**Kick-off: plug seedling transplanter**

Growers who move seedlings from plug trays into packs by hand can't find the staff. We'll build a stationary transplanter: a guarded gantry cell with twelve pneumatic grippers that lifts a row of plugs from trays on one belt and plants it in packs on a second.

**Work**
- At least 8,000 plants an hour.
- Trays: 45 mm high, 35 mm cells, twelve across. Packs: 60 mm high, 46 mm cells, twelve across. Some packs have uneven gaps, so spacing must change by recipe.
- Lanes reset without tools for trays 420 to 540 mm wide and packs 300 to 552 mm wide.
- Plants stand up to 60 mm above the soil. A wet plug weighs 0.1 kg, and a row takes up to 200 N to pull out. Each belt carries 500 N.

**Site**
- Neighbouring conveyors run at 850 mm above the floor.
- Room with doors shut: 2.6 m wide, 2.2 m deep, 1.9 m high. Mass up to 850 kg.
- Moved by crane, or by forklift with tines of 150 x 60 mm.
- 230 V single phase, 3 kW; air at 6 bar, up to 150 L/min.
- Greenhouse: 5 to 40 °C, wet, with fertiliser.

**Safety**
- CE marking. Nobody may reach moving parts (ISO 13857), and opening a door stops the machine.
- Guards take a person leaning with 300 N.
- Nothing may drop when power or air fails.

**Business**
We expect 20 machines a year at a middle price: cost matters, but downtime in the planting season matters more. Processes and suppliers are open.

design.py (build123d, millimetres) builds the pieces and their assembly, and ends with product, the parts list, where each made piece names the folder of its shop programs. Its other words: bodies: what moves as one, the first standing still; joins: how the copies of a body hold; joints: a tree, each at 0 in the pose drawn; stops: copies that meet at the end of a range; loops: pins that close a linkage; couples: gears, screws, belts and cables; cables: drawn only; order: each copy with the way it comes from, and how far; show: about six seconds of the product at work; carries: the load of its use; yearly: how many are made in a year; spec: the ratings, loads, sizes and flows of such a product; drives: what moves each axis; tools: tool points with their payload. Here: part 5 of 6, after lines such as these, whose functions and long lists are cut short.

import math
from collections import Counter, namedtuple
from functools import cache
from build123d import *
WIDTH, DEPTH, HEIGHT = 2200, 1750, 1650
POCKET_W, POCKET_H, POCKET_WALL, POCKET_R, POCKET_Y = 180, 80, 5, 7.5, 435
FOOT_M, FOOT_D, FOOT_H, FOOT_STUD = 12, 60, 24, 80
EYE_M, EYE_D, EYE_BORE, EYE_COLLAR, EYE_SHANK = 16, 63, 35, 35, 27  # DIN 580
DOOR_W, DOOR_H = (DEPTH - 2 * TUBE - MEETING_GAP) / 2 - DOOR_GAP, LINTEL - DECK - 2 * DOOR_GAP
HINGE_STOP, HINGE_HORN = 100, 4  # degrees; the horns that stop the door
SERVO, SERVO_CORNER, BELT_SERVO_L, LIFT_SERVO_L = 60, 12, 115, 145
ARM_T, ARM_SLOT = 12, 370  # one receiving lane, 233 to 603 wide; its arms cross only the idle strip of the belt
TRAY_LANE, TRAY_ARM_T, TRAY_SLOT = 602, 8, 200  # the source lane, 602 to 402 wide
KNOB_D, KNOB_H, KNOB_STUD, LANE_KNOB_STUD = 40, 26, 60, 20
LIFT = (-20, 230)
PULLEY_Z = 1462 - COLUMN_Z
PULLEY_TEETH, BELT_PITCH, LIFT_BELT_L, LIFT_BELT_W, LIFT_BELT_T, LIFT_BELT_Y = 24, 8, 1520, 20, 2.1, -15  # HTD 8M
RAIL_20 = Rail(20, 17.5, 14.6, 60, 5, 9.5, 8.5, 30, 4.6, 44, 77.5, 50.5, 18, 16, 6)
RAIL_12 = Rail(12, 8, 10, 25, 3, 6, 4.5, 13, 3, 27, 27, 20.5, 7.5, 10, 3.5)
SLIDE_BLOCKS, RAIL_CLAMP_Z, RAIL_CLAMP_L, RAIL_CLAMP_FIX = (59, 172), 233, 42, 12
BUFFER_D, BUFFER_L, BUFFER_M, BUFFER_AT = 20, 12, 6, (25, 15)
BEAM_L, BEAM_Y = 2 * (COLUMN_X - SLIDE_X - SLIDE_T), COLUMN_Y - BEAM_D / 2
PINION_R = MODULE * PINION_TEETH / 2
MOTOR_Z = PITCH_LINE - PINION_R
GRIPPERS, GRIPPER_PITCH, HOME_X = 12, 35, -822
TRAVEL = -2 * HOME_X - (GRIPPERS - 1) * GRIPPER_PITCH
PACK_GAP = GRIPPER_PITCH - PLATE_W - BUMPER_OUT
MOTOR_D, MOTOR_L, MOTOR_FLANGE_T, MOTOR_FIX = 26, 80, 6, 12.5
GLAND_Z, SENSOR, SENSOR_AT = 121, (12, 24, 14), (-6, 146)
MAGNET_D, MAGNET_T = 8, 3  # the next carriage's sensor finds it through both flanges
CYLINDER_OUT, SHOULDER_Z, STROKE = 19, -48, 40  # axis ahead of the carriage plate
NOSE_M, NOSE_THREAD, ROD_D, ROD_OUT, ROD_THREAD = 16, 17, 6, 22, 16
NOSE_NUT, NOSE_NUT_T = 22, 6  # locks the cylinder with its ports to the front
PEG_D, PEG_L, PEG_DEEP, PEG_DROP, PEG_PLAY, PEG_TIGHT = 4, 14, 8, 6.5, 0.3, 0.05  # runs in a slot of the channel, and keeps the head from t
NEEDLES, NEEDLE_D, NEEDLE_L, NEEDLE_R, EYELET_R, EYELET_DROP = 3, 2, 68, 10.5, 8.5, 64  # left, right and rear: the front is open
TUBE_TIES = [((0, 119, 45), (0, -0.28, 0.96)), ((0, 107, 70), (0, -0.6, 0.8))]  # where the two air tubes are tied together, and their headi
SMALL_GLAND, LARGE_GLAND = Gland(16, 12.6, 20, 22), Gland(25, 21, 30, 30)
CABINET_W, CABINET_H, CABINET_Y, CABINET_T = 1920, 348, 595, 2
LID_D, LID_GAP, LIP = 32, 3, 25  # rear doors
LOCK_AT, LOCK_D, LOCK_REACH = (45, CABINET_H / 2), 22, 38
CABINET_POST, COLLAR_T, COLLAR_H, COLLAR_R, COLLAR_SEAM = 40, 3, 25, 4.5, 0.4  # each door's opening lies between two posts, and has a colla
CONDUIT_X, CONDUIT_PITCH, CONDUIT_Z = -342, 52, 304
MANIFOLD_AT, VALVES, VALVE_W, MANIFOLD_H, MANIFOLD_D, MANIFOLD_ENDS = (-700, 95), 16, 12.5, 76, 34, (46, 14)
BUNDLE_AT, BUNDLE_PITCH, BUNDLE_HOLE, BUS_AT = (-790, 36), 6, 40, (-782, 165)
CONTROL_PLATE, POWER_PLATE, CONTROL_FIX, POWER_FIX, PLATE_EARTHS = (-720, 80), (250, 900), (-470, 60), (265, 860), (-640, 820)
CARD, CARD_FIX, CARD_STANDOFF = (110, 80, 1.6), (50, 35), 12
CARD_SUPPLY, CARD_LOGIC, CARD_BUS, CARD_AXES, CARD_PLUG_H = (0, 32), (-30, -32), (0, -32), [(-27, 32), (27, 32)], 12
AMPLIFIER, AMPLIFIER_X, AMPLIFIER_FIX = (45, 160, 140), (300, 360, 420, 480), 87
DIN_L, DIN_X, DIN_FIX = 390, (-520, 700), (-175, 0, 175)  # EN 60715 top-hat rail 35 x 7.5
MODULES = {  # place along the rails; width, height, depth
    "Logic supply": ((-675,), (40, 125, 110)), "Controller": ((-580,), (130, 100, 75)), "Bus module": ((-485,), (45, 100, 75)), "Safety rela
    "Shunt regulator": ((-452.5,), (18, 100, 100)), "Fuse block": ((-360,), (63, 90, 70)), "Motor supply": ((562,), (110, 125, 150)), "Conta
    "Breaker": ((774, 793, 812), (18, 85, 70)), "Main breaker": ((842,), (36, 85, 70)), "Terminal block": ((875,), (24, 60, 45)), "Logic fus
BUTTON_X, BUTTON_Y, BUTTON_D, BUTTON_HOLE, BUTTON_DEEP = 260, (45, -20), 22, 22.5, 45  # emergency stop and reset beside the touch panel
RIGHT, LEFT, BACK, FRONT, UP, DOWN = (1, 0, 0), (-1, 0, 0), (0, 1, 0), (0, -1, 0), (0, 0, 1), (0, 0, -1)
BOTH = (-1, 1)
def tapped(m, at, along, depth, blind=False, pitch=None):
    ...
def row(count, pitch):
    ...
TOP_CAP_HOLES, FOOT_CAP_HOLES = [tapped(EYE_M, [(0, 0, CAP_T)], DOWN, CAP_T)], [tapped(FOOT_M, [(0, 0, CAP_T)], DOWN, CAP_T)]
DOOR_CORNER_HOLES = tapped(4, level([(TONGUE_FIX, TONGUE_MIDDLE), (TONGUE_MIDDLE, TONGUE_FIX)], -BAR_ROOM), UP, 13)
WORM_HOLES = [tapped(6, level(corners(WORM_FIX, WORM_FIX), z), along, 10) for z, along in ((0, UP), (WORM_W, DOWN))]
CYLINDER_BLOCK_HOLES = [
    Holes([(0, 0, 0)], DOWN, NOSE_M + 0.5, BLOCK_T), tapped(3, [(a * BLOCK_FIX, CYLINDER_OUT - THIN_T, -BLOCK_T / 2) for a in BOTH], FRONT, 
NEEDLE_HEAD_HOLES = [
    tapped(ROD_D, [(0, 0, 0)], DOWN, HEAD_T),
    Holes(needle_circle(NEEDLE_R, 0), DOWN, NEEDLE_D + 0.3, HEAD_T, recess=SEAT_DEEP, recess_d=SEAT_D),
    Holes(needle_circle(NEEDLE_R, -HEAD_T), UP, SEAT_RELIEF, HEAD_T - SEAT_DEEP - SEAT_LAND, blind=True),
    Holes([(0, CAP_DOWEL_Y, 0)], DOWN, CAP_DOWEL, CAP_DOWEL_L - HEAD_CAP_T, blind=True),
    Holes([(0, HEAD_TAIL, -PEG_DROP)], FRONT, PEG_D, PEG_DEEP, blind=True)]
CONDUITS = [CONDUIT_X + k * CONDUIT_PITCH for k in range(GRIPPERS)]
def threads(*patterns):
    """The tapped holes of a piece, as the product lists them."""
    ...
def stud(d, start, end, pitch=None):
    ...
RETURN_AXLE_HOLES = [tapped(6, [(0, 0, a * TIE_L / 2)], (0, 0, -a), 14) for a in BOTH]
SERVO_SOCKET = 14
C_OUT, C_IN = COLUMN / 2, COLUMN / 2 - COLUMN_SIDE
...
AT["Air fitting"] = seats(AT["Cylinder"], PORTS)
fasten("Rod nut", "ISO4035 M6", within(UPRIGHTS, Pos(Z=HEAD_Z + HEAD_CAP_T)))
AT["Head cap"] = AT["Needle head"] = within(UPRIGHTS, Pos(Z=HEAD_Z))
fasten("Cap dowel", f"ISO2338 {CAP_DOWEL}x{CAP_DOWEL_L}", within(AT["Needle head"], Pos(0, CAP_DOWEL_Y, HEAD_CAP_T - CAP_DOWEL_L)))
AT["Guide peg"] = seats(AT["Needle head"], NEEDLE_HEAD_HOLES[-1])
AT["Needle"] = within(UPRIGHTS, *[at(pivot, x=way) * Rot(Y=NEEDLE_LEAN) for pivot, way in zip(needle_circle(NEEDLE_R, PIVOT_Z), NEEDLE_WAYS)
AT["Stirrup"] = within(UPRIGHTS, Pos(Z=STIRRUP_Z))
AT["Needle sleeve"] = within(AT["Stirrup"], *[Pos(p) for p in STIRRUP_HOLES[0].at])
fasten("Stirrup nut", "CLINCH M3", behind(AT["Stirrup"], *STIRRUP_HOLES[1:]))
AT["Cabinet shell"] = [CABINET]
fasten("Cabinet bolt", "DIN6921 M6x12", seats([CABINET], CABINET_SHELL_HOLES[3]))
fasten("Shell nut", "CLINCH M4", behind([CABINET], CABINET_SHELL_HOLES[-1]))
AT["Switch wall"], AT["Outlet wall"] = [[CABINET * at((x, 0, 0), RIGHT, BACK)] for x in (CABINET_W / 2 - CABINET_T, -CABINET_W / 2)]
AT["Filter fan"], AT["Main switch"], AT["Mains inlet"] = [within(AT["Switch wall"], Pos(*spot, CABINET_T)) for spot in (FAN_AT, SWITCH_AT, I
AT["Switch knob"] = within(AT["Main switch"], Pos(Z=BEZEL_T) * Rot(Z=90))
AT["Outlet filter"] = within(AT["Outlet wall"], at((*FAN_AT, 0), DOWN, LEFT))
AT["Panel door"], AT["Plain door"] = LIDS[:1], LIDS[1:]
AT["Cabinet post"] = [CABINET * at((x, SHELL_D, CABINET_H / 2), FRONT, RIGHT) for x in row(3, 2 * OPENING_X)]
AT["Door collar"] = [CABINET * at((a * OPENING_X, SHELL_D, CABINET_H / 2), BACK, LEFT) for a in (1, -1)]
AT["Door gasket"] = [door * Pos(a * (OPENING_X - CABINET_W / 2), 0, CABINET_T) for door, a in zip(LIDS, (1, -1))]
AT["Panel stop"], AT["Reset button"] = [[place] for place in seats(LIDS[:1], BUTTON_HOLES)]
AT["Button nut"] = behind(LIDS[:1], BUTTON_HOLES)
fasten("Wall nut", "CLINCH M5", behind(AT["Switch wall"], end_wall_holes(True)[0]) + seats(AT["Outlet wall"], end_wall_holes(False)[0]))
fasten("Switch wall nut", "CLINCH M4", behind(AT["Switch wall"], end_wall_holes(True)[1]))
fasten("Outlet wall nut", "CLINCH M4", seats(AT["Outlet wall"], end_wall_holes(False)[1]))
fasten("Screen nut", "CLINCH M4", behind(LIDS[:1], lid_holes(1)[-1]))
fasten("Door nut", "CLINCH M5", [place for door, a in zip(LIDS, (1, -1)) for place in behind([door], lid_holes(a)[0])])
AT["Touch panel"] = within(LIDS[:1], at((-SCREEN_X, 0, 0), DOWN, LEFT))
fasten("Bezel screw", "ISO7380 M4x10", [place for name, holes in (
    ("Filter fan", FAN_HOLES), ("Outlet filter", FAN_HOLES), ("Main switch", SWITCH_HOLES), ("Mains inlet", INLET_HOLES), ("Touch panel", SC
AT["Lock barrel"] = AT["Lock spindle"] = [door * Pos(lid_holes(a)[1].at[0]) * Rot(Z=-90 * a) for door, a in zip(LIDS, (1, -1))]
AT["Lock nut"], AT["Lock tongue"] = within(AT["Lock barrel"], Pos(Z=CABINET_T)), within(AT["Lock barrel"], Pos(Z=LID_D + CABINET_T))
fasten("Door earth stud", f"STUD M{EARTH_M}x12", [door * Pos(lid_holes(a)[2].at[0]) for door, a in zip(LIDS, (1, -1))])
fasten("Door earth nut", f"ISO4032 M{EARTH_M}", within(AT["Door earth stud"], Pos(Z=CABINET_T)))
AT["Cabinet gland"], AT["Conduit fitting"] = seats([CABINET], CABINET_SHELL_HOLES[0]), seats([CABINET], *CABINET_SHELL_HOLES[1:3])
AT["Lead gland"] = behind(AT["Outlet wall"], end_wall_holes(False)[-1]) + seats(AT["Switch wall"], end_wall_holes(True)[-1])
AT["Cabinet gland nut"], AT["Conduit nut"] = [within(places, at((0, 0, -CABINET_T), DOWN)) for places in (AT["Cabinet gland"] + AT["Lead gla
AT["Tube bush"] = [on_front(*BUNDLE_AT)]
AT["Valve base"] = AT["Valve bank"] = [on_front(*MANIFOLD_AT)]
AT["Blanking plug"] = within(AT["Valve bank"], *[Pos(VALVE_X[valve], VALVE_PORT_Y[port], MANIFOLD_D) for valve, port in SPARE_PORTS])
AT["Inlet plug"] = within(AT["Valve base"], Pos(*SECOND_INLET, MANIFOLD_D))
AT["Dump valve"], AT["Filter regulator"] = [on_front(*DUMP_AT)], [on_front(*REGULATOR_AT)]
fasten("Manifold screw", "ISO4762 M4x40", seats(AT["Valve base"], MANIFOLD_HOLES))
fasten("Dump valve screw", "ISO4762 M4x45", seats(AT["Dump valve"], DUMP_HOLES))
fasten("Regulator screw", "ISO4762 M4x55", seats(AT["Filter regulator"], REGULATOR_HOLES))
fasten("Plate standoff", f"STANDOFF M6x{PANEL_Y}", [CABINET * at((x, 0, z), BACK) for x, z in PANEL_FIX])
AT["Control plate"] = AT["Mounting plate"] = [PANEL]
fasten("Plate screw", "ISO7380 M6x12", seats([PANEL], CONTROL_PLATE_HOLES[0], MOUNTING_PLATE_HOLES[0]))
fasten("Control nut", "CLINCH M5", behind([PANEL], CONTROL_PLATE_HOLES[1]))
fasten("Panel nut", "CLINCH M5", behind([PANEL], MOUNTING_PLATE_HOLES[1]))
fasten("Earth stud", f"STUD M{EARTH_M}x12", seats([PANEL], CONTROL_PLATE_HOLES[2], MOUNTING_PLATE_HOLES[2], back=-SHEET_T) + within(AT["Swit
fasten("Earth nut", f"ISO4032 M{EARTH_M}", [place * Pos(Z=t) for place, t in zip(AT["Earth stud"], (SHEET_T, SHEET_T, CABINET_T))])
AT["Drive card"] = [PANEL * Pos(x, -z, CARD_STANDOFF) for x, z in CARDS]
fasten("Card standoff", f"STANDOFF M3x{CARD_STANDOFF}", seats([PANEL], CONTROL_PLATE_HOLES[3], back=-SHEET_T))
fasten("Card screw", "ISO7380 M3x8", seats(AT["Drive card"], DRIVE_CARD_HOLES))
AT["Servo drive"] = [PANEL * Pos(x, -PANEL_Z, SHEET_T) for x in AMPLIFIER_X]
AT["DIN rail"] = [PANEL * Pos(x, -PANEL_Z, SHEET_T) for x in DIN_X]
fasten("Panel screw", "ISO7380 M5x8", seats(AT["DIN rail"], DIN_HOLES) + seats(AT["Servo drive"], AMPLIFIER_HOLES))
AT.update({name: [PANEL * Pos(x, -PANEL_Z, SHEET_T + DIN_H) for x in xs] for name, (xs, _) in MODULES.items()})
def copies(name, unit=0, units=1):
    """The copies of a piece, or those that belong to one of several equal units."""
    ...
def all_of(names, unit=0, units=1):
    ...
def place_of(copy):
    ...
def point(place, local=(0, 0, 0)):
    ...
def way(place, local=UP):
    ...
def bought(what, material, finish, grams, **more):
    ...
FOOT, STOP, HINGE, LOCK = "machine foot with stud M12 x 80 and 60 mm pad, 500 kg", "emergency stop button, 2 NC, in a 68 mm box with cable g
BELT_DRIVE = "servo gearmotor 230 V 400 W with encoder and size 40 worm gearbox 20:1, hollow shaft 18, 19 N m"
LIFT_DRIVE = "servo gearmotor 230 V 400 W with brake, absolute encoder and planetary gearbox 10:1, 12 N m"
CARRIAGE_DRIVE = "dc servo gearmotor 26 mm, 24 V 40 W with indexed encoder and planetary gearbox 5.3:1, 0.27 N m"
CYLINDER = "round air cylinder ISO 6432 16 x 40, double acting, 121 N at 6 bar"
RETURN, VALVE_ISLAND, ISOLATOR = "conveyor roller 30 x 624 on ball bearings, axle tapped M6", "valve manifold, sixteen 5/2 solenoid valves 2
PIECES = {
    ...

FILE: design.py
    "Stirrup nut": {"bought": FASTENERS["Stirrup nut"], "material": "hardened stainless steel A286", "finish": "stainless steel"},  # the grade that is sold for stainless sheet
    "Foot pad": bought(FOOT, "PA6", "black plastic", 18),
    "Foot stud": bought(FOOT, "zinc steel", "zinc steel", 95, threads=stud(FOOT_M, FOOT_H, FOOT_H + FOOT_STUD)),
    "Lifting eye": bought("eye bolt DIN580 M16, 700 kg, steel C15E, zinc-plated", "zinc steel", "zinc steel", 280, threads=stud(EYE_M, 0, -EYE_SHANK)),
    "Stop box": bought(STOP, "ABS", "yellow plastic", 71), "Stop lid": bought(STOP, "ABS", "yellow plastic", 40),
    "Stop button": bought(STOP, "PA6", "red plastic", 40), "Stop gland": bought(STOP, "PA6", "grey plastic", 8),
    "Grommet": bought("cable grommet for a 10 mm hole in a 6 mm wall, bore 5", "rubber", "black rubber", 1),
    "Exit grommet": bought("cable grommet for a 20 mm hole in a 6 mm wall, bore 15", "rubber", "black rubber", 2),
    "Guard corner": bought("ribbed corner plug for 35 mm guard profile, with screw hole", "PA6-GF30", "#6a6a68 plastic", 60),
    "Door corner": bought("ribbed corner plug for 35 mm guard profile, with two M4 inserts", "PA6-GF30", "#8c8c8e plastic", 60, threads=threads(DOOR_CORNER_HOLES)),
    **{f"{name} tape": bought("self-adhesive EPDM foam tape 4 x 3", "EPDM foam", "black rubber", grams, flexible=True) for name, grams in (("Front", 10), ("Rear", 9), ("Door", 5))},
    "Hinge leaf": bought(HINGE, "aluminium", "aluminium", 32), "Swing leaf": bought(HINGE, "aluminium", "aluminium", 18),
    "Handle": bought("bow handle, holes 94 apart", "PA6-GF30", "black plastic", 45),
    "Door catch": bought("coded safety switch 24 V with holding magnet, 60 N", "PA6", "grey plastic", 70),
    "Door strike": bought("coded magnet actuator for the safety switch", "PA6", "grey plastic", 30),
    "Conveyor belt": bought("endless conveyor belt, PVC on polyester fabric, 620 x 3790 x 2", "PVC", "#4f7f8c rubber", 5600, flexible=True),
    "Roller inner ring": {"bought": "BEARING 6004"}, "Roller outer ring": {"bought": "BEARING 6004"},
    "Drive key": bought("parallel key DIN6885 A 6 x 6 x 40, steel C45", "steel C45", "steel", 11),
    "Return axle": bought(RETURN, "steel", "zinc steel", 760, threads=threads(*RETURN_AXLE_HOLES)), "Return roller": bought(RETURN, "steel", "dark grey plastic", 650),
    "Worm gearbox": bought(BELT_DRIVE, "aluminium", "#27447e paint", 1900, threads=threads(*WORM_HOLES)), "Worm output": bought(BELT_DRIVE, "steel", "steel", 450), "Belt motor": bought(BELT_DRIVE, "aluminium", "#2c2d30 paint", 1300),
    "Guide plug": bought("ribbed tube plug 40 x 40", "LDPE", "grey plastic", 9),
    "Photocell": bought("laser photoelectric sensor 24 V, PNP, background suppression to 800 mm", "ABS", "black plastic", 20),
    **{name: bought(f"star knob 40 with stud M6 x {length}", "PA6 and steel", "black plastic", grams, threads=stud(6, 0, -length)) for name, length, grams in (("Star knob", KNOB_STUD, 28), ("Lane knob", LANE_KNOB_STUD, 20))},
    "Lift rail": bought("profile rail 20, 520 long", "bearing steel", "ground steel", 1150),
    "Lift block": bought("profile rail carriage 20, standard, sealed, 17.8 kN", "bearing steel", "ground steel", 300, threads=threads(LIFT_BLOCK_HOLES)),
    "Rail clamp": bought("rail clamp 20, spring closed, opened by air from 4 bar, 600 N", "steel", "#3c4044 paint", 280, threads=threads(RAIL_CLAMP_HOLES)),
    "Lift gearbox": bought(LIFT_DRIVE, "aluminium", "aluminium", 750), "Lift shaft": bought(LIFT_DRIVE, "steel", "steel", 300), "Lift motor": bought(LIFT_DRIVE, "aluminium", "#2c2d30 paint", 1700),
    "Lift pulley": bought("timing pulley HTD 8M, 24 teeth, 20 mm belt, bore 16, keyway", "aluminium 6061", "aluminium", 170, threads=threads(PULLEY_HOLES)),
    "Idler pulley": bought("toothed idler pulley HTD 8M, 24 teeth, 20 mm belt, bored for two 6001 bearings", "aluminium 6061", "aluminium", 130),
    "Idler inner ring": {"bought": "BEARING 6001"}, "Idler outer ring": {"bought": "BEARING 6001"},
    "Lift belt": bought("timing belt round-tooth 8 mm, 20 wide, endless, 1520 long, 190 teeth, steel cords", "rubber", "black rubber", 170, flexible=True),
    "Buffer": bought(f"rubber buffer {BUFFER_D} x {BUFFER_L} with stud M{BUFFER_M} x {BUFFER_STUD}", "rubber", "black rubber", 10, threads=stud(BUFFER_M, 0, -BUFFER_STUD)),
    "Carriage rail": bought("profile rail miniature 12, 1680 long", "stainless bearing steel", "ground steel", 1100),
    "Carriage block": bought("profile rail carriage miniature 12, short, 27 long, sealed, 2.2 kN", "stainless bearing steel", "ground steel", 25, threads=threads(CARRIAGE_BLOCK_HOLES)),
    "Bumper": bought("push-in polyurethane bumper 6 x 6", "TPU", "black rubber", 0.2),
    "Guide peg": bought(f"acetal dowel pin {PEG_D} x {PEG_L}, {PEG_TIGHT} oversize for a press fit", "acetal (POM)", "white plastic", 0.3),
    "Carriage motor": bought(CARRIAGE_DRIVE, "steel", "black paint", 235), "Motor shaft": bought(CARRIAGE_DRIVE, "steel", "steel", 20),
    "Home sensor": bought("Hall sensor 24 V, PNP, side sensing, 10 mT", "PBT", "black plastic", 8),  # it, or carriage 1's buffer, only picks the turn: each home is the encoder's next index pulse
    "Home magnet": {"bought": f"MAGNET {MAGNET_D}x{MAGNET_T}"},
    "Nose nut": bought("cylinder nose nut M16 x 1.5", "steel", "zinc steel", 10, threads=threads(tapped(NOSE_M, [(0, 0, 0)], UP, NOSE_NUT_T, pitch=1.5))),
    "Lead gland": bought("cable gland M16 with multi-hole insert", "PA6", "grey plastic", 6, threads=stud(SMALL_GLAND.m, 0, -GLAND_THREAD, 1.5)),
    **{name: bought("conduit gland M16 for 12 mm conduit", "PA6", "black plastic", 6, threads=stud(SMALL_GLAND.m, 0, -GLAND_THREAD, 1.5)) for name in ("Carriage gland", "Cabinet gland")},
    **{name: bought("gland lock nut M16 x 1.5", "brass", "nickel", 4, threads=threads(tapped(SMALL_GLAND.m, [(0, 0, 0)], UP, GLAND_NUT_T, pitch=1.5))) for name in ("Carriage gland nut", "Cabinet gland nut")},
    "Conduit fitting": bought("conduit gland M25 for 20 mm conduit", "PA6", "grey plastic", 14, threads=stud(LARGE_GLAND.m, 0, -GLAND_THREAD, 1.5)),
    "Conduit nut": bought("gland lock nut M25 x 1.5", "brass", "nickel", 9, threads=threads(tapped(LARGE_GLAND.m, [(0, 0, 0)], UP, GLAND_NUT_T, pitch=1.5))),
    "Cylinder": bought(CYLINDER, "stainless steel 304 and aluminium", "aluminium", 74, threads=stud(NOSE_M, 0, -NOSE_THREAD, 1.5) + threads(PORTS)),
    "Piston rod": bought(CYLINDER, "stainless steel", "chrome", 30, threads=stud(ROD_D, -ROD_OUT, -ROD_OUT - ROD_THREAD)),
    "Air fitting": bought("push-in fitting M5 for 4 mm tube", "brass and PBT", "black plastic", 3, threads=stud(5, 0, -3.5)),
    "Lock barrel": bought(LOCK, "zinc", "chrome", 55, threads=stud(LOCK_D, 0, LID_D, 1.5)), "Lock spindle": bought(LOCK, "zinc", "chrome", 22), "Lock tongue": bought(LOCK, "steel", "zinc steel", 18),
    "Lock nut": bought("lock nut M22 x 1.5", "steel", "zinc steel", 8, threads=threads(tapped(LOCK_D, [(0, 0, 0)], UP, GLAND_NUT_T, pitch=1.5))),
    "Button nut": bought("mounting nut M22 x 1.5 for a panel button", "PA6", "black plastic", 2, threads=threads(tapped(BUTTON_D, [(0, 0, 0)], UP, GLAND_NUT_T, pitch=1.5))),
    **{name: bought(what, "PA6", finish, grams, threads=stud(BUTTON_D, 0, -12, 1.5)) for name, what, finish, grams in (
        ("Panel stop", "panel emergency stop, 40 mm head, 2 NC, IP65", "red plastic", 60), ("Reset button", "panel push button, flush, 1 NO, IP65", "blue plastic", 35))},
    "Door gasket": bought("self-adhesive closed-cell EPDM foam strip 12 x 7", "EPDM foam", "black rubber", 28, flexible=True),
    "Touch panel": bought("touch panel 7 inch, 24 V 10 W", "ABS", "dark grey plastic", 700),
    "Filter fan": bought("filter fan 120 mm, 24 V 4 W", "ABS", "#55585e plastic", 350), "Outlet filter": bought("outlet filter 120 mm", "ABS", "#55585e plastic", 120),
    "Main switch": bought(ISOLATOR, "PA6", "grey plastic", 120), "Switch knob": bought(ISOLATOR, "PA6", "red plastic", 20),
    "Mains inlet": bought("mains inlet connector 230 V 16 A, 2 poles and earth", "PA6", "light grey plastic", 70),
    "Tube bush": bought("membrane entry plate for a 40 mm hole in a 2 mm wall, pierced for each line, IP54", "rubber", "black rubber", 9),
    "Blanking plug": bought("blanking plug for a 4 mm push-in port", "PBT", "red plastic", 1),
    "Inlet plug": bought("blanking plug for an 8 mm push-in port", "PBT", "red plastic", 2),
    "Valve base": bought(VALVE_ISLAND, "aluminium", "#565c6a paint", 520), "Valve bank": bought(VALVE_ISLAND, "PBT", "#c9c6c0 plastic", 900),
    "Dump valve": bought("soft-start and dump solenoid valve G1/4, 24 V 2 W, with a pressure switch at its outlet", "aluminium", "#a8261c paint", 380),
    "Filter regulator": bought("filter regulator G1/4 with lockable shut-off valve and gauge", "aluminium", "#5a5a58 paint", 420),

    "Servo drive": bought("servo drive 230 V 400 W, 2.8 A rated, 8.4 A peak, with built-in 40 W braking resistor, brake output and safe torque off", "aluminium", "dark grey plastic", 900),
    "DIN rail": bought("top-hat rail EN 60715 35 x 7.5, 390 long", "steel", "zinc steel", 130),
    "Logic supply": bought("rail power supply 230 V to 24 V 10 A", "aluminium", "aluminium", 650),
    "Motor supply": bought("rail power supply 230 V to 24 V 40 A, 60 A peak", "aluminium", "aluminium", 2400),
    "Controller": bought("programmable controller 24 V 12 W, 16 inputs, 16 outputs", "PC", "dark grey plastic", 480),
    "Bus module": bought("fieldbus and RS-485 module 24 V 3 W", "PC", "dark grey plastic", 160),
    "Safety relay": bought("two-channel safety relay 24 V with monitored reset, feedback loop and contacts delayed 0.3 s", "PC", "yellow plastic", 260),
    "Contactor": bought("contactor 18 A, 4 poles and mirror contact, coil 24 V with suppressor", "PA6", "light grey plastic", 480),
    "Mains filter": bought("mains filter 230 V 16 A", "steel", "zinc steel", 450),
    "Breaker": bought("circuit breaker 230 V 10 A, 1 pole and neutral", "PA6", "white plastic", 120),
    "Main breaker": bought("circuit breaker 230 V 16 A with 30 mA residual current trip, 2 poles", "PA6", "white plastic", 230),
    "Fuse block": bought("distribution block 24 V 60 A with seven 10 A fuses", "PA6", "grey plastic", 150),
    "Shunt regulator": bought("rail shunt regulator with braking resistor for a 24 V motor supply, clamps at 27 V, 10 W, 250 W peak", "aluminium", "aluminium", 140),
    "Terminal block": bought("earth terminal block 4 mm2", "PA6", "green plastic", 60),
    "Logic fuse block": bought("distribution block 24 V 10 A with two 4 A fuses", "PA6", "grey plastic", 50),
}
for name, holes in (("Cylinder block", CYLINDER_BLOCK_HOLES), ("Needle head", NEEDLE_HEAD_HOLES), ("Foot cap", FOOT_CAP_HOLES)):
    PIECES[name]["threads"] = threads(*holes)

# What moves as one
SIDES, UNITS = ("left", "right"), range(GRIPPERS)
LANES = ("source", "receiving")
CARRIAGE = ["Carriage block", "Carriage plate", "Bumper", "Needle sleeve", "Carriage block screw", "Carriage motor", "Motor screw", "Cable bracket", "Bracket screw", "Carriage gland", "Carriage gland nut", "Home sensor", "Sensor screw",
            "Sensor nut", "Home magnet", "Gripper channel", "Channel screw", "Cylinder block", "Cylinder block screw", "Cylinder", "Nose nut", "Air fitting", "Stirrup", "Stirrup nut", "Stirrup screw"]
FREE_STILES, LID_COPIES = all_of(["Handle stile", "Meeting stile"]), all_of(["Panel door", "Plain door"])
LEAVES = ["Swing leaf", "Swing leaf screw"]
BODIES = {"frame": [], "beam": all_of([
    "Beam", "Carriage rail", "Rail screw", "Rack", "Rack screw", "Slide plate", "Beam screw", "Lift block", "Rail clamp", "Lift block screw", "Belt clamp", "Belt jaw", "Belt clamp screw"
]) + all_of(["Stop block", "Buffer", "Stop block screw"], 2, 3)}
JOINTS, COUPLES, LOOPS, STOPS, DRIVES, JOINS = [], [], [], [], [], []


def joint(name, kind, on, moves, place, axis=UP, **more):
    """Adds a body and the joint that moves it, both of one name; the axis is given in the place's own frame."""
    BODIES[name] = moves
    JOINTS.append({"name": name, "type": kind, "on": on, "moves": name, "at": point(place), "axis": way(place, axis), **more})


def stops(name, ends, pairs):
    STOPS.extend({"joint": name, "at": end, "between": pair} for end, pair in zip(ends, pairs))


def join(kind, *pairs):
    JOINS.extend([a, b, kind] for a, b in pairs)


JOINTS.append({"name": "lift", "type": "slide", "on": "frame", "moves": "beam", "at": point(AT["Lift block"][0], (0, 0, RAIL_20.h / 2)), "axis": UP, "range": LIFT})
stops("lift", LIFT, [["Belt clamp-1", "Buffer-1"], ["Belt clamp-1", "Buffer-2"]])
DRIVES.append({"joint": "lift", "by": ["Lift motor-1", "Lift shaft-1"], "rated": 780, "peak": 1200, "speed": 600, "brake": True})
for k, side in enumerate(SIDES):
    joint(f"{side} pulley", "hinge", "frame", all_of(["Lift shaft", "Lift pulley", "Pulley set screw"], k, 2), AT["Lift pulley"][k])
    joint(f"{side} idler", "hinge", "frame", all_of(["Idler pulley", "Idler outer ring"], k, 2), AT["Idler pulley"][k])
    COUPLES.append({"follows": f"{side} pulley", "drive": "lift", "ratio": -360 / (PULLEY_TEETH * BELT_PITCH), "between": all_of(["Lift pulley", "Belt jaw"], k, 2), "belt": f"Lift belt-{k + 1}"})
    COUPLES.append({"follows": f"{side} idler", "drive": f"{side} pulley", "between": all_of(["Idler pulley", "Lift pulley"], k, 2), "belt": f"Lift belt-{k + 1}"})
    join("press", *[(ring, f"Idler pulley-{k + 1}") for ring in copies("Idler outer ring", k, 2)])

NEEDLE_SWING = 6
GUIDE_CLEAR = 30  # the controller lifts the beam this far before a head strikes anywhere but over a cell
REACH = [TRAVEL + (GRIPPERS - 1 - k) * PACK_GAP for k in UNITS]
for k in UNITS:
    n, own = k + 1, lambda *names, k=k: all_of(names, k, GRIPPERS)
    ahead, ends = {f"carriage {j + 1}": REACH[j] for j in reversed(UNITS[n:])}, [-PACK_GAP if k else 0, REACH[k]]
    joint(f"carriage {n}", "slide", "beam", own(*CARRIAGE), AT["Carriage block"][k] * Pos(Z=RAIL_12.h / 2), RIGHT, range=ends, **({"after": ahead} if ahead else {}))
    stops(f"carriage {n}", ends, [[f"Carriage plate-{n}", f"Bumper-{k}" if k else "Buffer-5"], [f"Bumper-{n}", f"Carriage plate-{n + 1}"] if ahead else [f"Carriage plate-{n}", "Buffer-6"]])
    joint(f"pinion {n}", "hinge", f"carriage {n}", own("Motor shaft", "Pinion", "Pinion set screw"), SHAFTS[k])
    COUPLES.append({"follows": f"pinion {n}", "drive": f"carriage {n}", "ratio": math.degrees(1 / PINION_R), "between": [f"Pinion-{n}", "Rack-1"]})
    DRIVES.append({"joint": f"carriage {n}", "by": own("Carriage motor", "Motor shaft"), "rated": 27, "peak": 39, "speed": 1200})
    joint(f"head {n}", "slide", f"carriage {n}", own("Piston rod", "Rod nut", "Head cap", "Needle head", "Cap dowel", "Guide peg"), AT["Piston rod"][k], DOWN, range=[0, STROKE], after={"lift": GUIDE_CLEAR})
    join("glue", own("Home magnet", "Cable bracket"))
    join("press", own("Bumper", "Carriage plate"), own("Cap dowel", "Needle head"), own("Guide peg", "Needle head"), *[(copy, f"Stirrup-{n}") for copy in own("Needle sleeve")])
    stops(f"head {n}", (0, STROKE), [own("Piston rod", "Cylinder")] * 2)
    DRIVES.append({"joint": f"head {n}", "by": own("Cylinder", "Piston rod"), "rated": 104, "peak": 121, "speed": 270})
    for letter, needle in zip("abc", own("Needle")):
        place = place_of(needle)
        joint(f"needle {n}{letter}", "ball", f"head {n}", [needle], place, range=[-NEEDLE_SWING, NEEDLE_SWING])
        LOOPS.append({"between": [f"needle {n}{letter}", f"carriage {n}"], "type": "slot", "at": point(place, (0, 0, -EYELET_DROP)), "axis": way(place, BACK), "along": way(place)})

for k, (lane, speed) in enumerate(zip(LANES, (290, 430))):
    tubes, rings = copies("Roller tube", k, 2), copies("Roller inner ring", k, 2)
    stubs = all_of(["Drive stub", "Roller stub"], k, 2)
    joint(f"{lane} belt", "hinge", "frame", [tubes[0], *stubs[:2], *rings[:2], *all_of(["Drive key", "Worm output"], k, 2)], Pos(place_of(tubes[0]).position), LEFT)
    joint(f"{lane} idler", "hinge", "frame", [tubes[1], *stubs[2:], *rings[2:]], Pos(place_of(tubes[1]).position), LEFT)
    COUPLES.append({"follows": f"{lane} idler", "drive": f"{lane} belt", "between": tubes[::-1], "belt": f"Conveyor belt-{k + 1}"})
    DRIVES.append({"joint": f"{lane} belt", "by": all_of(["Belt motor", "Worm output"], k, 2), "rated": 19, "peak": 39, "speed": speed})
    for end, roller in zip(("front", "rear"), copies("Return roller", k, 2)):
        joint(f"{lane} {end} return", "hinge", "frame", [roller], place_of(roller))
    join("weld", *[(stub, tubes[j // 2]) for j, stub in enumerate(stubs)])  # MIG, all round
    join("press", *zip(rings, stubs))

# Each lane's guide is slid to the tray's width on its two slotted arms, and clamped by two star knobs
for k, (lane, arms, screws, knobs, travel) in enumerate(zip(LANES, ("Tray arm", "Lane arm"), ("Tray screw", "Lane screw"), ("Star knob", "Lane knob"), (TRAY_SLOT, ARM_SLOT))):
    moves, pair = all_of(["Lane guide", "Lane nut"], k, 2) + all_of([arms, screws]), [f"{arms}-1", f"{knobs}-1"]
    joint(f"{lane} guide", "slide", "frame", moves, Pos(AT[knobs][0].position), RIGHT, range=[0, travel], holds_by=pair)
    stops(f"{lane} guide", (0, travel), [pair] * 2)

for k, (s, e) in enumerate(DOOR_SIDES):
    name, own = f"{SIDES[s > 0]} {('front', 'rear')[e > 0]} door", lambda *names, k=k: all_of(names, k, 4)
    moves = own("Door head", "Door sill", "Hinge stile", "Door corner", "Corner screw", "Door pane", "Door tape", "Door strike", "Strike screw") + [FREE_STILES[k]] + all_of(LEAVES, k, 6)
    joint(name, "hinge", "frame", moves + (all_of(["Handle", "Handle screw"], k, 2) if k < 2 else []), HINGES[2 * k], DOWN, range=[0, HINGE_STOP], holds_by=own("Door strike", "Door catch"))
    stops(name, (0, HINGE_STOP), [own("Door strike", "Door catch"), [f"Hinge stile-{k + 1}", f"Hinge leaf-{2 * k + 1}"]])
    left, right = (FREE_STILES[k], f"Hinge stile-{k + 1}")[::s * e]
    sill, head = own("Door sill", "Door head")
    join("press", *[(corner, piece) for corner, pair in zip(own("Door corner"), ((left, sill), (right, sill), (right, head), (left, head))) for piece in pair])
for k, stiles in enumerate(("Front guard stile", "Rear guard stile")):
    (left, right), (sill, head) = copies(stiles), copies("Guard bar", k, 2)
    join("press", *[(corner, piece) for corner, pair in zip(copies("Guard corner", k, 2), ((left, sill), (right, sill), (right, head), (left, head))) for piece in pair])
join("glue", *zip(all_of(["Front tape", "Rear tape", "Door tape"]), all_of(["Front pane", "Rear pane", "Door pane"])))

SCREEN_COPIES, BUTTONS = ["Touch panel-1"] + copies("Bezel screw")[-4:], all_of(["Panel stop", "Reset button"])
for k, door in enumerate(LID_COPIES):
    side, hinge = SIDES[1 - k], 2 * (len(DOORS) + k)
    moves = [door] + all_of(LEAVES, len(DOORS) + k, 6) + all_of(["Lock barrel", "Lock nut", "Door nut", "Door earth stud", "Door earth nut", "Door gasket"], k, 2) + (SCREEN_COPIES + BUTTONS + all_of(["Screen nut", "Button nut"])) * (k == 0)
    join("glue", (f"Door gasket-{k + 1}", door))
    joint(f"{side} cabinet door", "hinge", "frame", moves, HINGES[hinge], DOWN, range=[0, HINGE_STOP], after={f"{side} lock": 90}, holds_by=[f"Lock tongue-{k + 1}", "Cabinet post-2"])
    stops(f"{side} cabinet door", (0, HINGE_STOP), [[door, "Cabinet shell-1"], [door, f"Hinge leaf-{hinge + 1}"]])
    joint(f"{side} lock", "hinge", f"{side} cabinet door", all_of(["Lock spindle", "Lock tongue"], k, 2), AT["Lock barrel"][k], holds_by=all_of(["Lock spindle", "Lock barrel"], k, 2))

# The frame is MIG welded; the hold-down and the cabinet are TIG welded, the cabinet's seams tight all along
for k, name in enumerate(LEGS):
    side, end = ("Left", "Right")[k // 2], k % 2
    others = [f"Top cap-{k + 1}", f"Foot cap-{k + 1}", f"Lower rail-{end + 1}", ("Front top rail-1", "Rear top rail-1")[end], f"{side} lower rail-1", f"{side} top rail-1"]
    join("weld", *[(other, f"{name}-1") for other in others + [f"Stop plate-{k // 2 + 1}"] * (end == 0)])
join("weld", *[(pocket, f"{side} lower rail-1") for pocket in copies("Fork pocket") for side in ("Left", "Right")], *zip(copies("Cabinet hanger"), ("Left top rail-1", "Right top rail-1")))
join("weld", *[(finger, "Hold-down bar-1") for finger in copies("Hold-down rod")], *[(copy, "Cabinet shell-1") for copy in all_of(["Switch wall", "Outlet wall", "Cabinet post", "Door collar"])])
join("weld", *[(f"Door collar-{k + 1}", f"Cabinet post-{j}") for k in range(2) for j in (2 - k, 3 - k)])
join("press", *[(plug, ("Source guide-1", "Middle guide-1")[k // 2]) for k, plug in enumerate(copies("Guide plug"))], *[(plug, "Valve bank-1") for plug in copies("Blanking plug")])
join("press", ("Inlet plug-1", "Valve base-1"), ("Tube bush-1", "Cabinet shell-1"))
CLINCHED = {  # what is pressed into each sheet
    "Cabinet shell-1": all_of(["Plate standoff", "Shell nut"]), "Control plate-1": all_of(["Card standoff", "Control nut"]) + ["Earth stud-1"], "Mounting plate-1": copies("Panel nut") + ["Earth stud-2"],
    "Switch wall-1": copies("Wall nut", 0, 2) + copies("Switch wall nut") + ["Earth stud-3"], "Outlet wall-1": copies("Wall nut", 1, 2) + copies("Outlet wall nut"),
    "Panel door-1": all_of(["Door nut", "Door earth stud"], 0, 2) + copies("Screen nut"), "Plain door-1": all_of(["Door nut", "Door earth stud"], 1, 2),
    "Fence-1": copies("Fence nut"), **{guide: copies("Lane nut", k, 2) for k, guide in enumerate(copies("Lane guide"))}, **{bed: all_of(["Bed nut", "Take-up nut"], k, 2) for k, bed in enumerate(copies("Conveyor bed"))},
    **{sheet: copies(f"{name} nut", k, len(AT[name])) for name in ("Right skid", "Left skid", "Stirrup") for k, sheet in enumerate(copies(name))}}
join("press", *[(copy, sheet) for sheet, hardware in CLINCHED.items() for copy in hardware])
join("snap", *[(copy, f"DIN rail-{1 + (place_of(copy).position.X > 0)}") for copy in all_of(MODULES)])


# Order of assembly
def put(names, local=UP, travel=100, **more):
    """Steps for copies that come from one direction of their own frames; those that share it go in together."""
    ways = {}
    for copy in names:
        ways.setdefault(tuple(way(place_of(copy), local)), []).append(copy)
    return [{"put": group, "from": list(direction), "travel": travel, **more} for direction, group in ways.items()]


def singly(names, local=UP, travel=100):
    return [step for copy in names for step in put([copy], local, travel)]


def bring(names, direction, travel):
    return [{"put": names, "from": list(direction), "travel": travel}]


def first(*names):
    return [{"put": list(names)}]


def group(name, steps, direction, travel):
    return [{"group": name, "steps": steps}, *bring(["@" + name], direction, travel)]


def press_in(*sheets):
    """The sheets' hardware: nuts from their own side, studs and standoffs through from the other."""
    hardware = [copy for sheet in sheets for copy in CLINCHED[sheet]]
    return put([copy for copy in hardware if " nut-" in copy], travel=10) + put([copy for copy in hardware if " nut-" not in copy], DOWN, 30)


def clinch(sheet):
    return first(sheet) + press_in(sheet)


def put_clinched(sheet, local, travel):
    return group(f"{sheet} with its nuts", clinch(sheet), way(place_of(sheet), local), travel)


def frame_steps():
    steps = first("Front left leg-1") + bring(["Left lower rail-1", "Left top rail-1"], BACK, 100) + bring(["Rear left leg-1"], BACK, 100)
    steps += bring(all_of(["Lower rail", "Front top rail", "Rear top rail"]), RIGHT, 100) + bring(["Front right leg-1", "Rear right leg-1"], RIGHT, 100)
    steps += bring(["Right lower rail-1", "Right top rail-1"], RIGHT, 150) + put(copies("Fork pocket"), DOWN) + put(copies("Top cap")) + put(copies("Foot cap"), DOWN)
    steps += put(copies("Stop plate")) + put(copies("Cabinet hanger"), RIGHT)
    feet = group("feet", first(*all_of(["Foot stud", "Foot pad"])) + put(copies("Foot nut"), DOWN), DOWN, 100)
    return steps + feet + put(copies("Lifting eye")) + put(all_of(["Grommet", "Exit grommet", "Frame earth screw"]), travel=20)


def gripper_steps(k):
    own = lambda *names: all_of(names, k, GRIPPERS)
    cylinder = first(*own("Cylinder", "Piston rod")) + put(own("Cylinder block"), DOWN, 50) + put(own("Nose nut"), travel=40) + put(own("Air fitting"), travel=20)
    cylinder += put(own("Rod nut"), DOWN, 30) + put(own("Head cap"), DOWN, 30)
    head = first(*own("Needle head")) + put(own("Guide peg", "Cap dowel"), travel=20) + put(own("Needle"), travel=80)
    cylinder += group(f"needles {k + 1}", head, DOWN, 30)  # the piston rod is turned into the head
    cylinder += group(f"stirrup {k + 1}", clinch(*own("Stirrup")) + put(own("Needle sleeve"), DOWN, 10), DOWN, 70)
    steps = first(*own("Carriage block")) + put(own("Carriage plate"), travel=30) + put(own("Carriage block screw", "Bumper"), travel=30)
    steps += put(own("Gripper channel"), travel=40) + put(own("Channel screw"), travel=50) + group(f"cylinder {k + 1}", cylinder, FRONT, 60)
    steps += put(own("Cylinder block screw"), travel=30) + put(own("Stirrup screw"), travel=20) + put(own("Cable bracket"), travel=50) + put(own("Bracket screw"), travel=50)
    steps += put(own("Home magnet"), travel=10) + put(own("Carriage gland"), travel=30) + put(own("Carriage gland nut", "Home sensor"), travel=50)
    return steps + put(own("Sensor screw"), travel=50) + put(own("Sensor nut"), travel=20)


def beam_steps():
    steps = first("Beam-1") + bring(["Carriage rail-1", "Rack-1"], FRONT, 30) + put(all_of(["Rail screw", "Rack screw"]), travel=30)
    for k in reversed(UNITS):
        steps += group(f"gripper {k + 1}", gripper_steps(k), LEFT, GRIPPER_X[k] + BEAM_L / 2 + GRIPPER_PITCH)
    for k in UNITS:
        own = lambda *names, k=k: all_of(names, k, GRIPPERS)
        steps += group(f"motor {k + 1}", first(*own("Carriage motor", "Motor shaft")) + put(own("Pinion"), DOWN, 30) + put(own("Pinion set screw"), travel=20), FRONT, 80)
    steps += put(copies("Motor screw"), travel=100)
    for k in (4, 5):
        steps += group(f"carriage stop {k - 3}", first(f"Stop block-{k + 1}") + put([f"Buffer-{k + 1}"], travel=20), FRONT, 40)
    return steps + put(copies("Stop block screw", 2, 3), travel=40)


def column_steps(k):
    own = lambda *names: all_of(names, k, 2)
    inner, outer = own("Idler inner ring"), own("Idler outer ring")
    idler = first(*own("Idler pulley")) + put([inner[0], outer[0]], travel=30) + put(own("Idler spacer"), travel=30) + put([inner[1], outer[1]], travel=30)
    steps = first(*own("Column")) + put(own("Lift rail"), travel=40) + put(own("Lift rail screw"), travel=40)
    steps += bring(own("Lift pulley"), UP, 150) + put(own("Lift gearbox", "Lift shaft", "Lift motor"), travel=60) + put(own("Lift gearbox screw"), travel=40) + put(own("Pulley set screw"), travel=50)
    steps += bring(own("Idler bush"), DOWN, 100) + group(f"{SIDES[k]} idler", idler, DOWN, 100) + put(own("Idler bolt")) + put(own("Idler washer"), travel=30) + put(own("Idler nut"), travel=30)
    steps += put(all_of(["Stop block"], k, 3), travel=40) + put(copies("Stop block screw", k, 3), travel=40) + put(copies("Buffer", k, 3), travel=30)
    steps += put(own("Belt jaw"), travel=60) + [{"put": own("Lift belt"), "in_place": "threaded"}] + put(own("Belt clamp"), travel=60)
    return steps + put(own("Column plate"), travel=30) + put(own("Column screw"), travel=40)

def conveyor_steps(k):
    own = lambda *names: all_of(names, k, 2)
    tubes, stubs, plates = own("Roller tube"), own("Drive stub", "Roller stub"), own("Drive plate", "Bearing plate")
    steps = clinch(*own("Conveyor bed")) + bring(own("Tie bar")[1::2], DOWN, 100) + bring(own("Tie bar")[::2], DOWN, 100)
    for j, tube in enumerate(tubes):
        rings = own("Roller inner ring")[2 * j:2 * j + 2] + own("Roller outer ring")[2 * j:2 * j + 2]
        steps += group(f"{LANES[k]} roller {j + 1}", first(tube) + put(stubs[2 * j:2 * j + 2], travel=40) + put(rings), UP, 120)
    steps += [{"put": own("Conveyor belt"), "in_place": "wound"}]  # the endless belt is slipped on from the side
    gearbox = first(plates[0]) + put(own("Worm gearbox", "Worm output"), travel=30) + put(own("Gearbox bolt"), travel=30)
    steps += put(own("Drive key"), travel=20) + group(f"{LANES[k]} gearbox", gearbox, way(place_of(plates[0])), 110) + put(plates[1:], travel=110)
    steps += put(own("Drive plate screw", "Bearing plate screw"), travel=50)
    steps += put(own("Take-up block"), travel=40) + put(own("Take-up screw"), travel=40) + put(own("Jack screw"), travel=40)
    steps += bring(own("Return axle", "Return roller"), DOWN, 60) + put(own("Return screw"), travel=30)
    steps += [step for sheet in own("Right skid", "Left skid") for step in put_clinched(sheet, DOWN, 60)] + put(own("Skid screw"), travel=30)
    steps += put(own("Guide post"), travel=30) + put(own("Post screw"), travel=40)
    guide = ("Source guide-1", "Middle guide-1")[k]
    steps += bring([guide], UP, 60) + put(own("Guide plug"), travel=30)
    steps += put((copies("Guide screw")[:1], copies("Guide screw")[1:])[k], travel=70)
    if k:
        steps += put_clinched("Fence-1", UP, 120) + put(copies("Fence screw"), travel=30)
        steps += group("receiving guide", clinch("Lane guide-2") + put(copies("Lane arm"), travel=30) + put(copies("Lane screw"), travel=30), UP, 100) + put(copies("Lane knob"), travel=70)
    return steps + put(own("Belt motor"), travel=30) + put(own("Photocell"), travel=30) + put(own("Photocell screw"), travel=30)


def past_posts(names, leave, outward):
    """Steps for what is fitted inside the cabinet: off its seat, sideways clear of the posts, and through a door's opening."""
    return [{"put": [copy for copy in names if place_of(copy).position.X * a > 0], "path": [list(leave), [a * outward, 0, 0], [0, 300, 0]]} for a in BOTH]


def cabinet_steps():
    modules, screws = [[copy for copy in all_of(MODULES) if (place_of(copy).position.X > 0) == side] for side in (False, True)], copies("Panel screw")
    control = clinch("Control plate-1") + put(["Earth nut-1", "DIN rail-1"], travel=30) + put(screws[:len(DIN_FIX)], travel=30)
    control += put(copies("Drive card"), travel=30) + put(copies("Card screw"), travel=30) + put(modules[0], travel=30)
    power = clinch("Mounting plate-1") + put(["Earth nut-2", "DIN rail-2", *copies("Servo drive")], travel=30) + put(screws[len(DIN_FIX):], travel=200) + put(modules[1], travel=30)
    steps = first("Cabinet shell-1") + put(["Switch wall-1"], travel=30) + put(["Outlet wall-1"], DOWN, 30) + put(copies("Cabinet post"), DOWN, 30) + put(copies("Door collar"), travel=30)
    steps += press_in("Cabinet shell-1", "Switch wall-1", "Outlet wall-1") + put(["Earth nut-3"], travel=30)
    steps += put(all_of(["Cabinet gland", "Lead gland", "Conduit fitting", "Tube bush"]), travel=30)
    steps += past_posts(copies("Cabinet gland nut")[:GRIPPERS], (0, 40, 0), 30) + put(copies("Cabinet gland nut")[GRIPPERS:] + copies("Conduit nut"), travel=40)
    steps += [{"group": "control plate", "steps": control}, {"put": ["@control plate"], "path": [[0, 20, 0], [-CONTROL_PLATE[1] - CABINET_POST, 0, 0], [0, 300, 0]]}]
    steps += group("mounting plate", power, BACK, 300) + put(copies("Plate screw"), travel=300)
    steps += put(all_of(["Filter fan", "Outlet filter", "Main switch", "Mains inlet"]), travel=70) + put(copies("Bezel screw")[:-4], travel=30) + put(["Switch knob-1"], travel=30)
    steps += put(all_of(["Valve base", "Valve bank", "Dump valve", "Filter regulator"]), travel=30) + put(all_of(["Manifold screw", "Dump valve screw", "Regulator screw", "Blanking plug", "Inlet plug"]), travel=70)
    return steps + put(all_of(["Hinge leaf", "Swing leaf"], 2, 3), BACK, 30) + put(copies("Leaf screw", 2, 3), travel=30)


def framed_steps(sill, head, stiles, plugs, sheet):
    """A frame of bars and corner plugs round its pane; the head goes on last, with its two plugs."""
    upward = way(place_of(sill), RIGHT)
    steps = first(sill) + put(plugs[:1], LEFT, 50) + put(plugs[1:2], FRONT, 50) + bring(stiles, upward, 50)
    steps += group(f"{sheet} with its tape", first(sheet) + [{"put": [sheet.replace("pane", "tape")], "in_place": "wound"}], upward, DOOR_H)
    return steps + group(f"{head} with its plugs", first(head) + put(plugs[2:3], LEFT, 50) + put(plugs[3:], FRONT, 50), upward, 60)


def door_steps(k):
    own = lambda *names: all_of(names, k, 4)
    steps = framed_steps(*own("Door sill", "Door head"), [FREE_STILES[k], *own("Hinge stile")], own("Door corner"), *own("Door pane"))
    steps += put(own("Corner screw", "Door strike"), travel=20) + put(own("Strike screw"), travel=20) + put(all_of(["Hinge leaf", "Swing leaf"], k, 6), BACK, 30) + put(copies("Swing leaf screw", k, 6), travel=30)
    return steps + (put(copies("Handle", k, 2), travel=20) + put(copies("Handle screw", k, 2), travel=60) if k < 2 else [])


GANTRY = beam_steps()
for k, side in enumerate(SIDES):
    own = lambda *names, k=k: all_of(names, k, 2)
    slide = first(*own("Slide plate")) + put(own("Lift block", "Rail clamp"), DOWN, 40) + put(own("Lift block screw"), travel=30)
    GANTRY += group(f"{side} slide", slide, (2 * k - 1, 0, 0), 40) + put(own("Beam screw"), travel=50)
for k, side in enumerate(SIDES):
    GANTRY += group(f"{side} column", column_steps(k), UP, 700)
GANTRY += put(copies("Belt clamp screw"), travel=80)
ORDER = frame_steps() + group("gantry", GANTRY, RIGHT, WIDTH + 100) + bring(copies("Column shim"), BACK, 120) + singly(copies("Column bolt"), travel=40)
for k, lane in enumerate(LANES):
    ORDER += group(f"{lane} conveyor", conveyor_steps(k), FRONT, 2000)
ORDER += put(copies("Skid bolt"), travel=120) + [{"put": copies("Hold-down spacer"), "path": [[0, 0, 5], [0, 1100, 0]]}] + put(copies("Spacer screw"), travel=400)
ORDER += [{"put": [arm], "path": [[0, 0, 10], [0, -a * 700, 0]]} for arm, a in zip(copies("Tray arm"), BOTH)]
ORDER += singly(copies("Star knob"), travel=800) + put_clinched("Lane guide-1", BACK, 2000) + singly(copies("Tray screw"), travel=800)
ORDER += [{"group": "hold-down", "steps": first("Hold-down bar-1") + bring(copies("Hold-down rod"), DOWN, 30)}, {"put": ["@hold-down"], "path": [[0, 0, 3], [0, 1100, 0]]}]
ORDER += [{"put": copies("Hold-down screw"), "path": [[0, 0, 25], [0, 1100, 0]]}] + group("cabinet", cabinet_steps(), BACK, 400) + past_posts(copies("Cabinet bolt"), (0, 0, -45), -45)
for k, door in enumerate(LID_COPIES):
    own = lambda *names, k=k: all_of(names, k, 2)
    steps = clinch(door) + put(own("Lock barrel", "Lock spindle"), DOWN, 60) + put(own("Lock nut", "Door earth nut", "Door gasket"), travel=60)
    if k == 0:
        steps += put(BUTTONS, travel=60) + put(copies("Button nut"), travel=60)
    ORDER += group(f"{SIDES[1 - k]} cabinet door", steps, BACK, 80)
for tongue in copies("Lock tongue"):
    across = place_of(SCREEN_COPIES[0]).position.X - place_of(tongue).position.X
    ORDER.append({"put": [tongue], "path": [[0, -15, 0], [across, 0, 0], [0, 150, 0]]})
ORDER += put(SCREEN_COPIES[:1], travel=50) + put(SCREEN_COPIES[1:], travel=30)
ORDER += put(copies("Swing leaf screw", 2, 3), travel=15) + put(copies("Door catch"), travel=30) + put(copies("Catch screw"), travel=50)
for k, (s, e) in enumerate(DOOR_SIDES):
    ORDER += group(f"door {k + 1}", door_steps(k), (s, 0, 0), 80) + put(copies("Leaf screw", k, 6), travel=30)
for k, end in enumerate(("Front", "Rear")):
    steps = framed_steps(*copies("Guard bar", k, 2), copies(f"{end} guard stile"), copies("Guard corner", k, 2), f"{end} pane-1")
    ORDER += group(f"{end.lower()} guard", steps, (0, 2 * k - 1, 0), 80)
ORDER += put(copies("Guard screw"), travel=60) + put(copies("Stop box"), travel=30) + put(copies("Stop box screw"), travel=50) + put(copies("Stop gland"), travel=20)
ORDER += put(all_of(["Stop lid", "Stop button"]), travel=40)

# Supplies
#   230 V 16 A: inlet, main switch, 16 A 30 mA main breaker, mains filter, then three 10 A breakers.
#   Earth: inlet to the mounting plate's stud and the terminal block; from there to the control plate, the cabinet's wall, both its doors and the frame,
#     and by a lead of its own to the mains filter, each supply and each servo drive, which passes it on to its motor.
#   24 V 10 A, logic supply on breaker 1, never switched: 1.5 mm2 to two 4 A fuses. The first (2.1 A drawn) feeds controller, bus module, safety relay;
#     the second (2.4 A) the fan, the servo drives' control and brake inputs, and the drive cards' logic inputs, so that every axis keeps its place through a stop.
#   230 V switched, two circuits, each through its own pair of poles in both contactors: breaker 2 to servo drives 1 to 3 (2.8 A, 8.4 A peak each; 8.4 A in all),
#     breaker 3 to servo drive 4 and the motor supply (7.3 A in all).
#   24 V 40 A (60 A peak), motor supply: 6 mm2 to the fuse block, then 10 A and 1.5 mm2 to each of six drive cards, for two axes of 2.2 A (3.2 A peak).
#     A shunt regulator on the fuse block takes what the carriages give back as they brake; the servo drives have braking resistors of their own.
# Loads
#   Carriage motors, encoders and home sensors 1 to 12: drive cards 1 to 6, single cores 2 x 0.5 + 7 x 0.14 mm2 with both air tubes in each black conduit;
#     the sensors' feed has its own 0.2 A fuse on the card.
#   Lift motors with brakes and encoders: servo drives 1 and 2, 4 x 0.5 mm2 hybrid cable with earth, and the rail clamp's hose in the upper grey conduits.
#   Belt motors with encoders: servo drives 3 and 4, the same cable in the lower grey conduits.
#   Three stop buttons and four door switches: both channels of the safety relay, by leads inside the frame's tubes and over the panel door's hinge.
#   The safety relay tells the controller at once, which brakes all axes; 0.3 s later it opens the drives' safe torque off and drops the contactors, the valves' supply
#     and the dump valve, which sets the brakes and rail clamps. Only the reset button pulls it in again, and only if both contactors' mirror contacts have closed.
#   The pressure switch behind the dump valve goes to the controller, which holds the lift below 4.5 bar.
CABLES = []
BLACK, BLUE, GREY, ORANGE, RED, YELLOW, EARTH = "black rubber", "#1f6fd6 plastic", "#a9aaac plastic", "#e8622a plastic", "red plastic", "yellow plastic", "#7fb82a plastic"
GRIPPER_CONDUIT, MOTOR_CONDUIT, TIE_CORD = 12, 20, 1.5


def via(place, local, heading=None, body="frame"):
    """A point of a cable's way, with the cable's heading where a port fixes it."""
    return body, point(place, local), heading and way(place, heading)


def cable(d, finish, *points):
    spots = [Vector(spot) for _, spot, _ in points]
    legs = [(b - a).normalized() for a, b in zip(spots, spots[1:])]
    smooth = [[round(v, 3) for v in (a + b).normalized()] for a, b in zip(legs[:1] + legs, legs + legs[-1:])]
    CABLES.append({"d": d, "finish": finish, "through": [[body, spot, heading or free] for (body, spot, heading), free in zip(points, smooth)]})


def laid(d, *places):
    """The way of a fixed cable: straight from corner to corner, with bends of four diameters."""
    spots = [Vector(p) for p, before in zip(places, (None, *places)) if before is None or (Vector(p) - Vector(before)).length > 1]
    points = [via(WORLD, spots[0], (spots[1] - spots[0]).normalized())]
    for a, b, c in zip(spots, spots[1:], spots[2:]):
        come, go = (b - a).normalized(), (c - b).normalized()
        back = min(4 * d * math.tan(math.radians(come.get_angle(go)) / 2), (b - a).length * (0.95 if a is spots[0] else 0.49), (c - b).length * (0.95 if c is spots[-1] else 0.49))
        points += [via(WORLD, b - come * back, come), via(WORLD, b + go * back, go)] * (back > 0.5)
    return points + [via(WORLD, spots[-1], (spots[-1] - spots[-2]).normalized())]


def cable_tie(place, across, body="frame"):
    cable(TIE_CORD, BLACK, *[via(place * Rot(Z=turn), ((across + TIE_CORD) / 2, 0, 0), BACK, body) for turn in range(0, 361, 90)])


WORLD = Pos()
LOWER_LOOM, UPPER_LOOM, LOOM_Y = 45, CONDUIT_Z, 215  # the two looms in front of the control gear


def loomed(d, start, end, run):
    """Two ends inside the cabinet, each led out to a loom, and the run between them."""
    y, z = CABINET_Y + LOOM_Y - 5 * (len(CABLES) % 7), CABINET.position.Z + run
    (x0, _, z0), (x1, _, z1) = start[-1], end[-1]
    wider = math.copysign(max(0, 4.5 * d - abs(x1 - x0) / 2), x1 - x0)
    return [*start, (x0, y, z0), (x0 - wider, y, z), (x1 + wider * (abs(z1 - z) > d), y, z), (x1, y, z1), *end[::-1]]


def wire(d, finish, start, end, run=UPPER_LOOM):
    cable(d, finish, *laid(d, *loomed(d, start, end, run)))


def terminal(copy, run, k=0):
    w, h, d = MODULES[copy.rpartition("-")[0]][1]
    return [point(place_of(copy), (row(min(int(w // 9), 8), 9)[k], (h / 2 - 7) * (1 if run == LOWER_LOOM else -1), d - 14))]


def drive_plug(k, plug):
    return [point(AT["Servo drive"][k], (0, AMPLIFIER_PLUGS[plug], AMPLIFIER[2]))]


def card_plug(k, plug):
    return [point(AT["Drive card"][k], (*plug, CARD[2] + CARD_PLUG_H))]


def inward(fitting, x=0, y=0, deep=LOWER_LOOM):
    """A lead's way from a gland into the cabinet."""
    return [point(fitting, (x, y, 0)), point(fitting, (x, y, -deep))]


# Grippers: each conduit hangs in a loop behind the beam, deepest for those that reach furthest to the right
BUSH = AT["Tube bush"][0]


def valve_tube(valve, port, slot, fitting, x):
    (u, v), bank, deep = BUNDLE[slot], AT["Valve bank"][0], 45 + 4.3 * slot
    mouth, end = (VALVE_X[valve], VALVE_PORT_Y[port]), inward(fitting, x, 0, deep)
    inside = laid(AIR_TUBE, point(BUSH, (u, v, 10)), point(BUSH, (u, v, -deep)), point(BUSH, (u, CONDUIT_Z - BUNDLE_AT[1], -deep)), *end[::-1])
    cable(AIR_TUBE, BLUE, via(bank, (*mouth, MANIFOLD_D), UP), via(bank, (mouth[0] - 24, mouth[1], MANIFOLD_D + 22 + valve), LEFT), via(BUSH, (36 + u, 26 + v, 62 - u)), *inside)


for k in UNITS:
    body, face, fitting = f"carriage {k + 1}", FACES[k], AT["Cabinet gland"][k]
    reach, sag = CONDUITS[k] - GRIPPER_X[k], max(0, 75 - 12 * k)
    cable(GRIPPER_CONDUIT, BLACK, via(fitting, (0, 0, 0), UP), via(fitting, (0, 0, SMALL_GLAND.length), UP), via(CABINET, (CONDUITS[k] - 0.08 * reach, -120, CONDUIT_Z - 50)),
          via(face, (0.35 * reach, 15 - sag, -270), (-0.8, 0, 0.6), body), via(face, (0, GLAND_Z, -85), UP, body), via(face, (0, GLAND_Z, 0), UP, body))
    for port, (a, air) in enumerate(zip(BOTH, AT["Air fitting"][2 * k:2 * k + 2])):
        tied = [via(face, (a * AIR_TUBE / 2, y, z), heading, body) for (_, y, z), heading in TUBE_TIES]
        cable(AIR_TUBE, BLUE, via(face, (a * AIR_TUBE / 2, GLAND_Z, 0), UP, body), *tied, via(face, (a * AIR_TUBE / 2, MOTOR_Z - 6, MOTOR_L + 8), FRONT, body),
              via(air, (0, 0, FITTING_L + 1), DOWN, body), via(air, (0, 0, 2), DOWN, body))
        valve_tube(k, port, 2 * k + port, fitting, 2.5 * a)
    for spot, heading in TUBE_TIES:
        cable_tie(face * at(spot, heading, RIGHT), 2 * AIR_TUBE, body)
    cable(4, BLACK, via(face, (0, GLAND_Z - 3.5, 0), UP, body), via(face, (0, GLAND_Z - 13, 42), None, body), via(face, (0, MOTOR_Z + MOTOR_D / 2 - 1, MOTOR_L - 5), FRONT, body))
    cable(2, BLACK, via(face, (0, GLAND_Z + 4, 0), UP, body), via(face, (2, GLAND_Z + 11, 26), BACK, body), via(AT["Home sensor"][k], (0, -6, SENSOR[2]), DOWN, body))
    wire(4, BLACK, card_plug(k // 2, CARD_AXES[k % 2]), inward(fitting))
cable_tie(BUSH * Pos(Z=8), 2 * math.hypot(*BUNDLE[len(BUNDLE_LINES) - 1]) + AIR_TUBE)

# Lift and belt motors
SERVO_PLUG = SERVO / 2 + SERVO_SOCKET
LIFT_WAYS = [[(-890, 490, 1480), (-925, 420, 1400), (-965, 350, 1490), (-985, 250, 1600), (-985, 100, 1610), (-980, -30, 1600)], [(895, 480, 1545), (940, 385, 1580)]]
BELT_WAYS = [[(-715, 700, 1050), (-810, 690, 880), (-850, 620, 760), (-870, POCKET_Y + 90, 650), (-880, POCKET_Y - 90, 646), (-900, 90 - POCKET_Y, 646), (-930, -POCKET_Y - 80, 665), (-935, -640, 780)],
             [(885, 715, 1050), (815, 760, 900)]]
for k, bow in enumerate((165, 115)):
    for j, (motor, length, points) in enumerate(((AT["Lift motor"][k], LIFT_SERVO_L, LIFT_WAYS[k]), (AT["Belt motor"][k], BELT_SERVO_L, BELT_WAYS[k]))):
        fitting = AT["Conduit fitting"][2 * j + k]
        cable(MOTOR_CONDUIT, GREY, via(fitting, (0, 0, 0), UP), via(fitting, (0, 0, LARGE_GLAND.length), UP), *[via(WORLD, p) for p in points], via(motor, (SERVO_PLUG, 0, length - 38), LEFT))
        wire(8, ORANGE, drive_plug(2 * j + k, 2), inward(fitting, 3), (UPPER_LOOM, LOWER_LOOM)[j])
    cable(6, BLUE, via(AT["Lift motor"][k], (SERVO_PLUG - 6, 0, LIFT_SERVO_L - 51), DOWN), via(COLUMNS[k], (-C_OUT - 8, -C_OUT - 15, PULLEY_Z + 25), BACK), via(COLUMNS[k], (-C_OUT - 8, C_OUT - 10, PULLEY_Z + 10), BACK),
          via(COLUMNS[k], (25, bow - 45, PULLEY_Z - 10)), via(SLIDES[k], (RAIL_CLAMP_Z + 55, -bow, -15), LEFT, "beam"), via(AT["Rail clamp"][k], (0, -RAIL_20.block_w / 2 - 14, RAIL_20.top / 2), BACK, "beam"))
    valve_tube(CLAMP_VALVES[k], 0, 2 * GRIPPERS + k, AT["Conduit fitting"][k], -5)
    wire(4, BLACK, terminal("Controller-1", LOWER_LOOM, k), inward(AT["Conduit fitting"][2 + k], -5), LOWER_LOOM)

SPARE_LOOP = [(-830, -100, 850), (-835, -600, 790), (-800, -790, 745), (-765, -875, 740), (-810, -890, 760), (-850, -820, 830)]
SPARE_COIL = [(640, 110, 850), (650, 500, 790), *[(745 + 2 * k, 780 + 75 * math.sin(k * math.pi / 3), 815 + 75 * math.cos(k * math.pi / 3)) for k in range(-2, 22)], (740, 690, 810)]
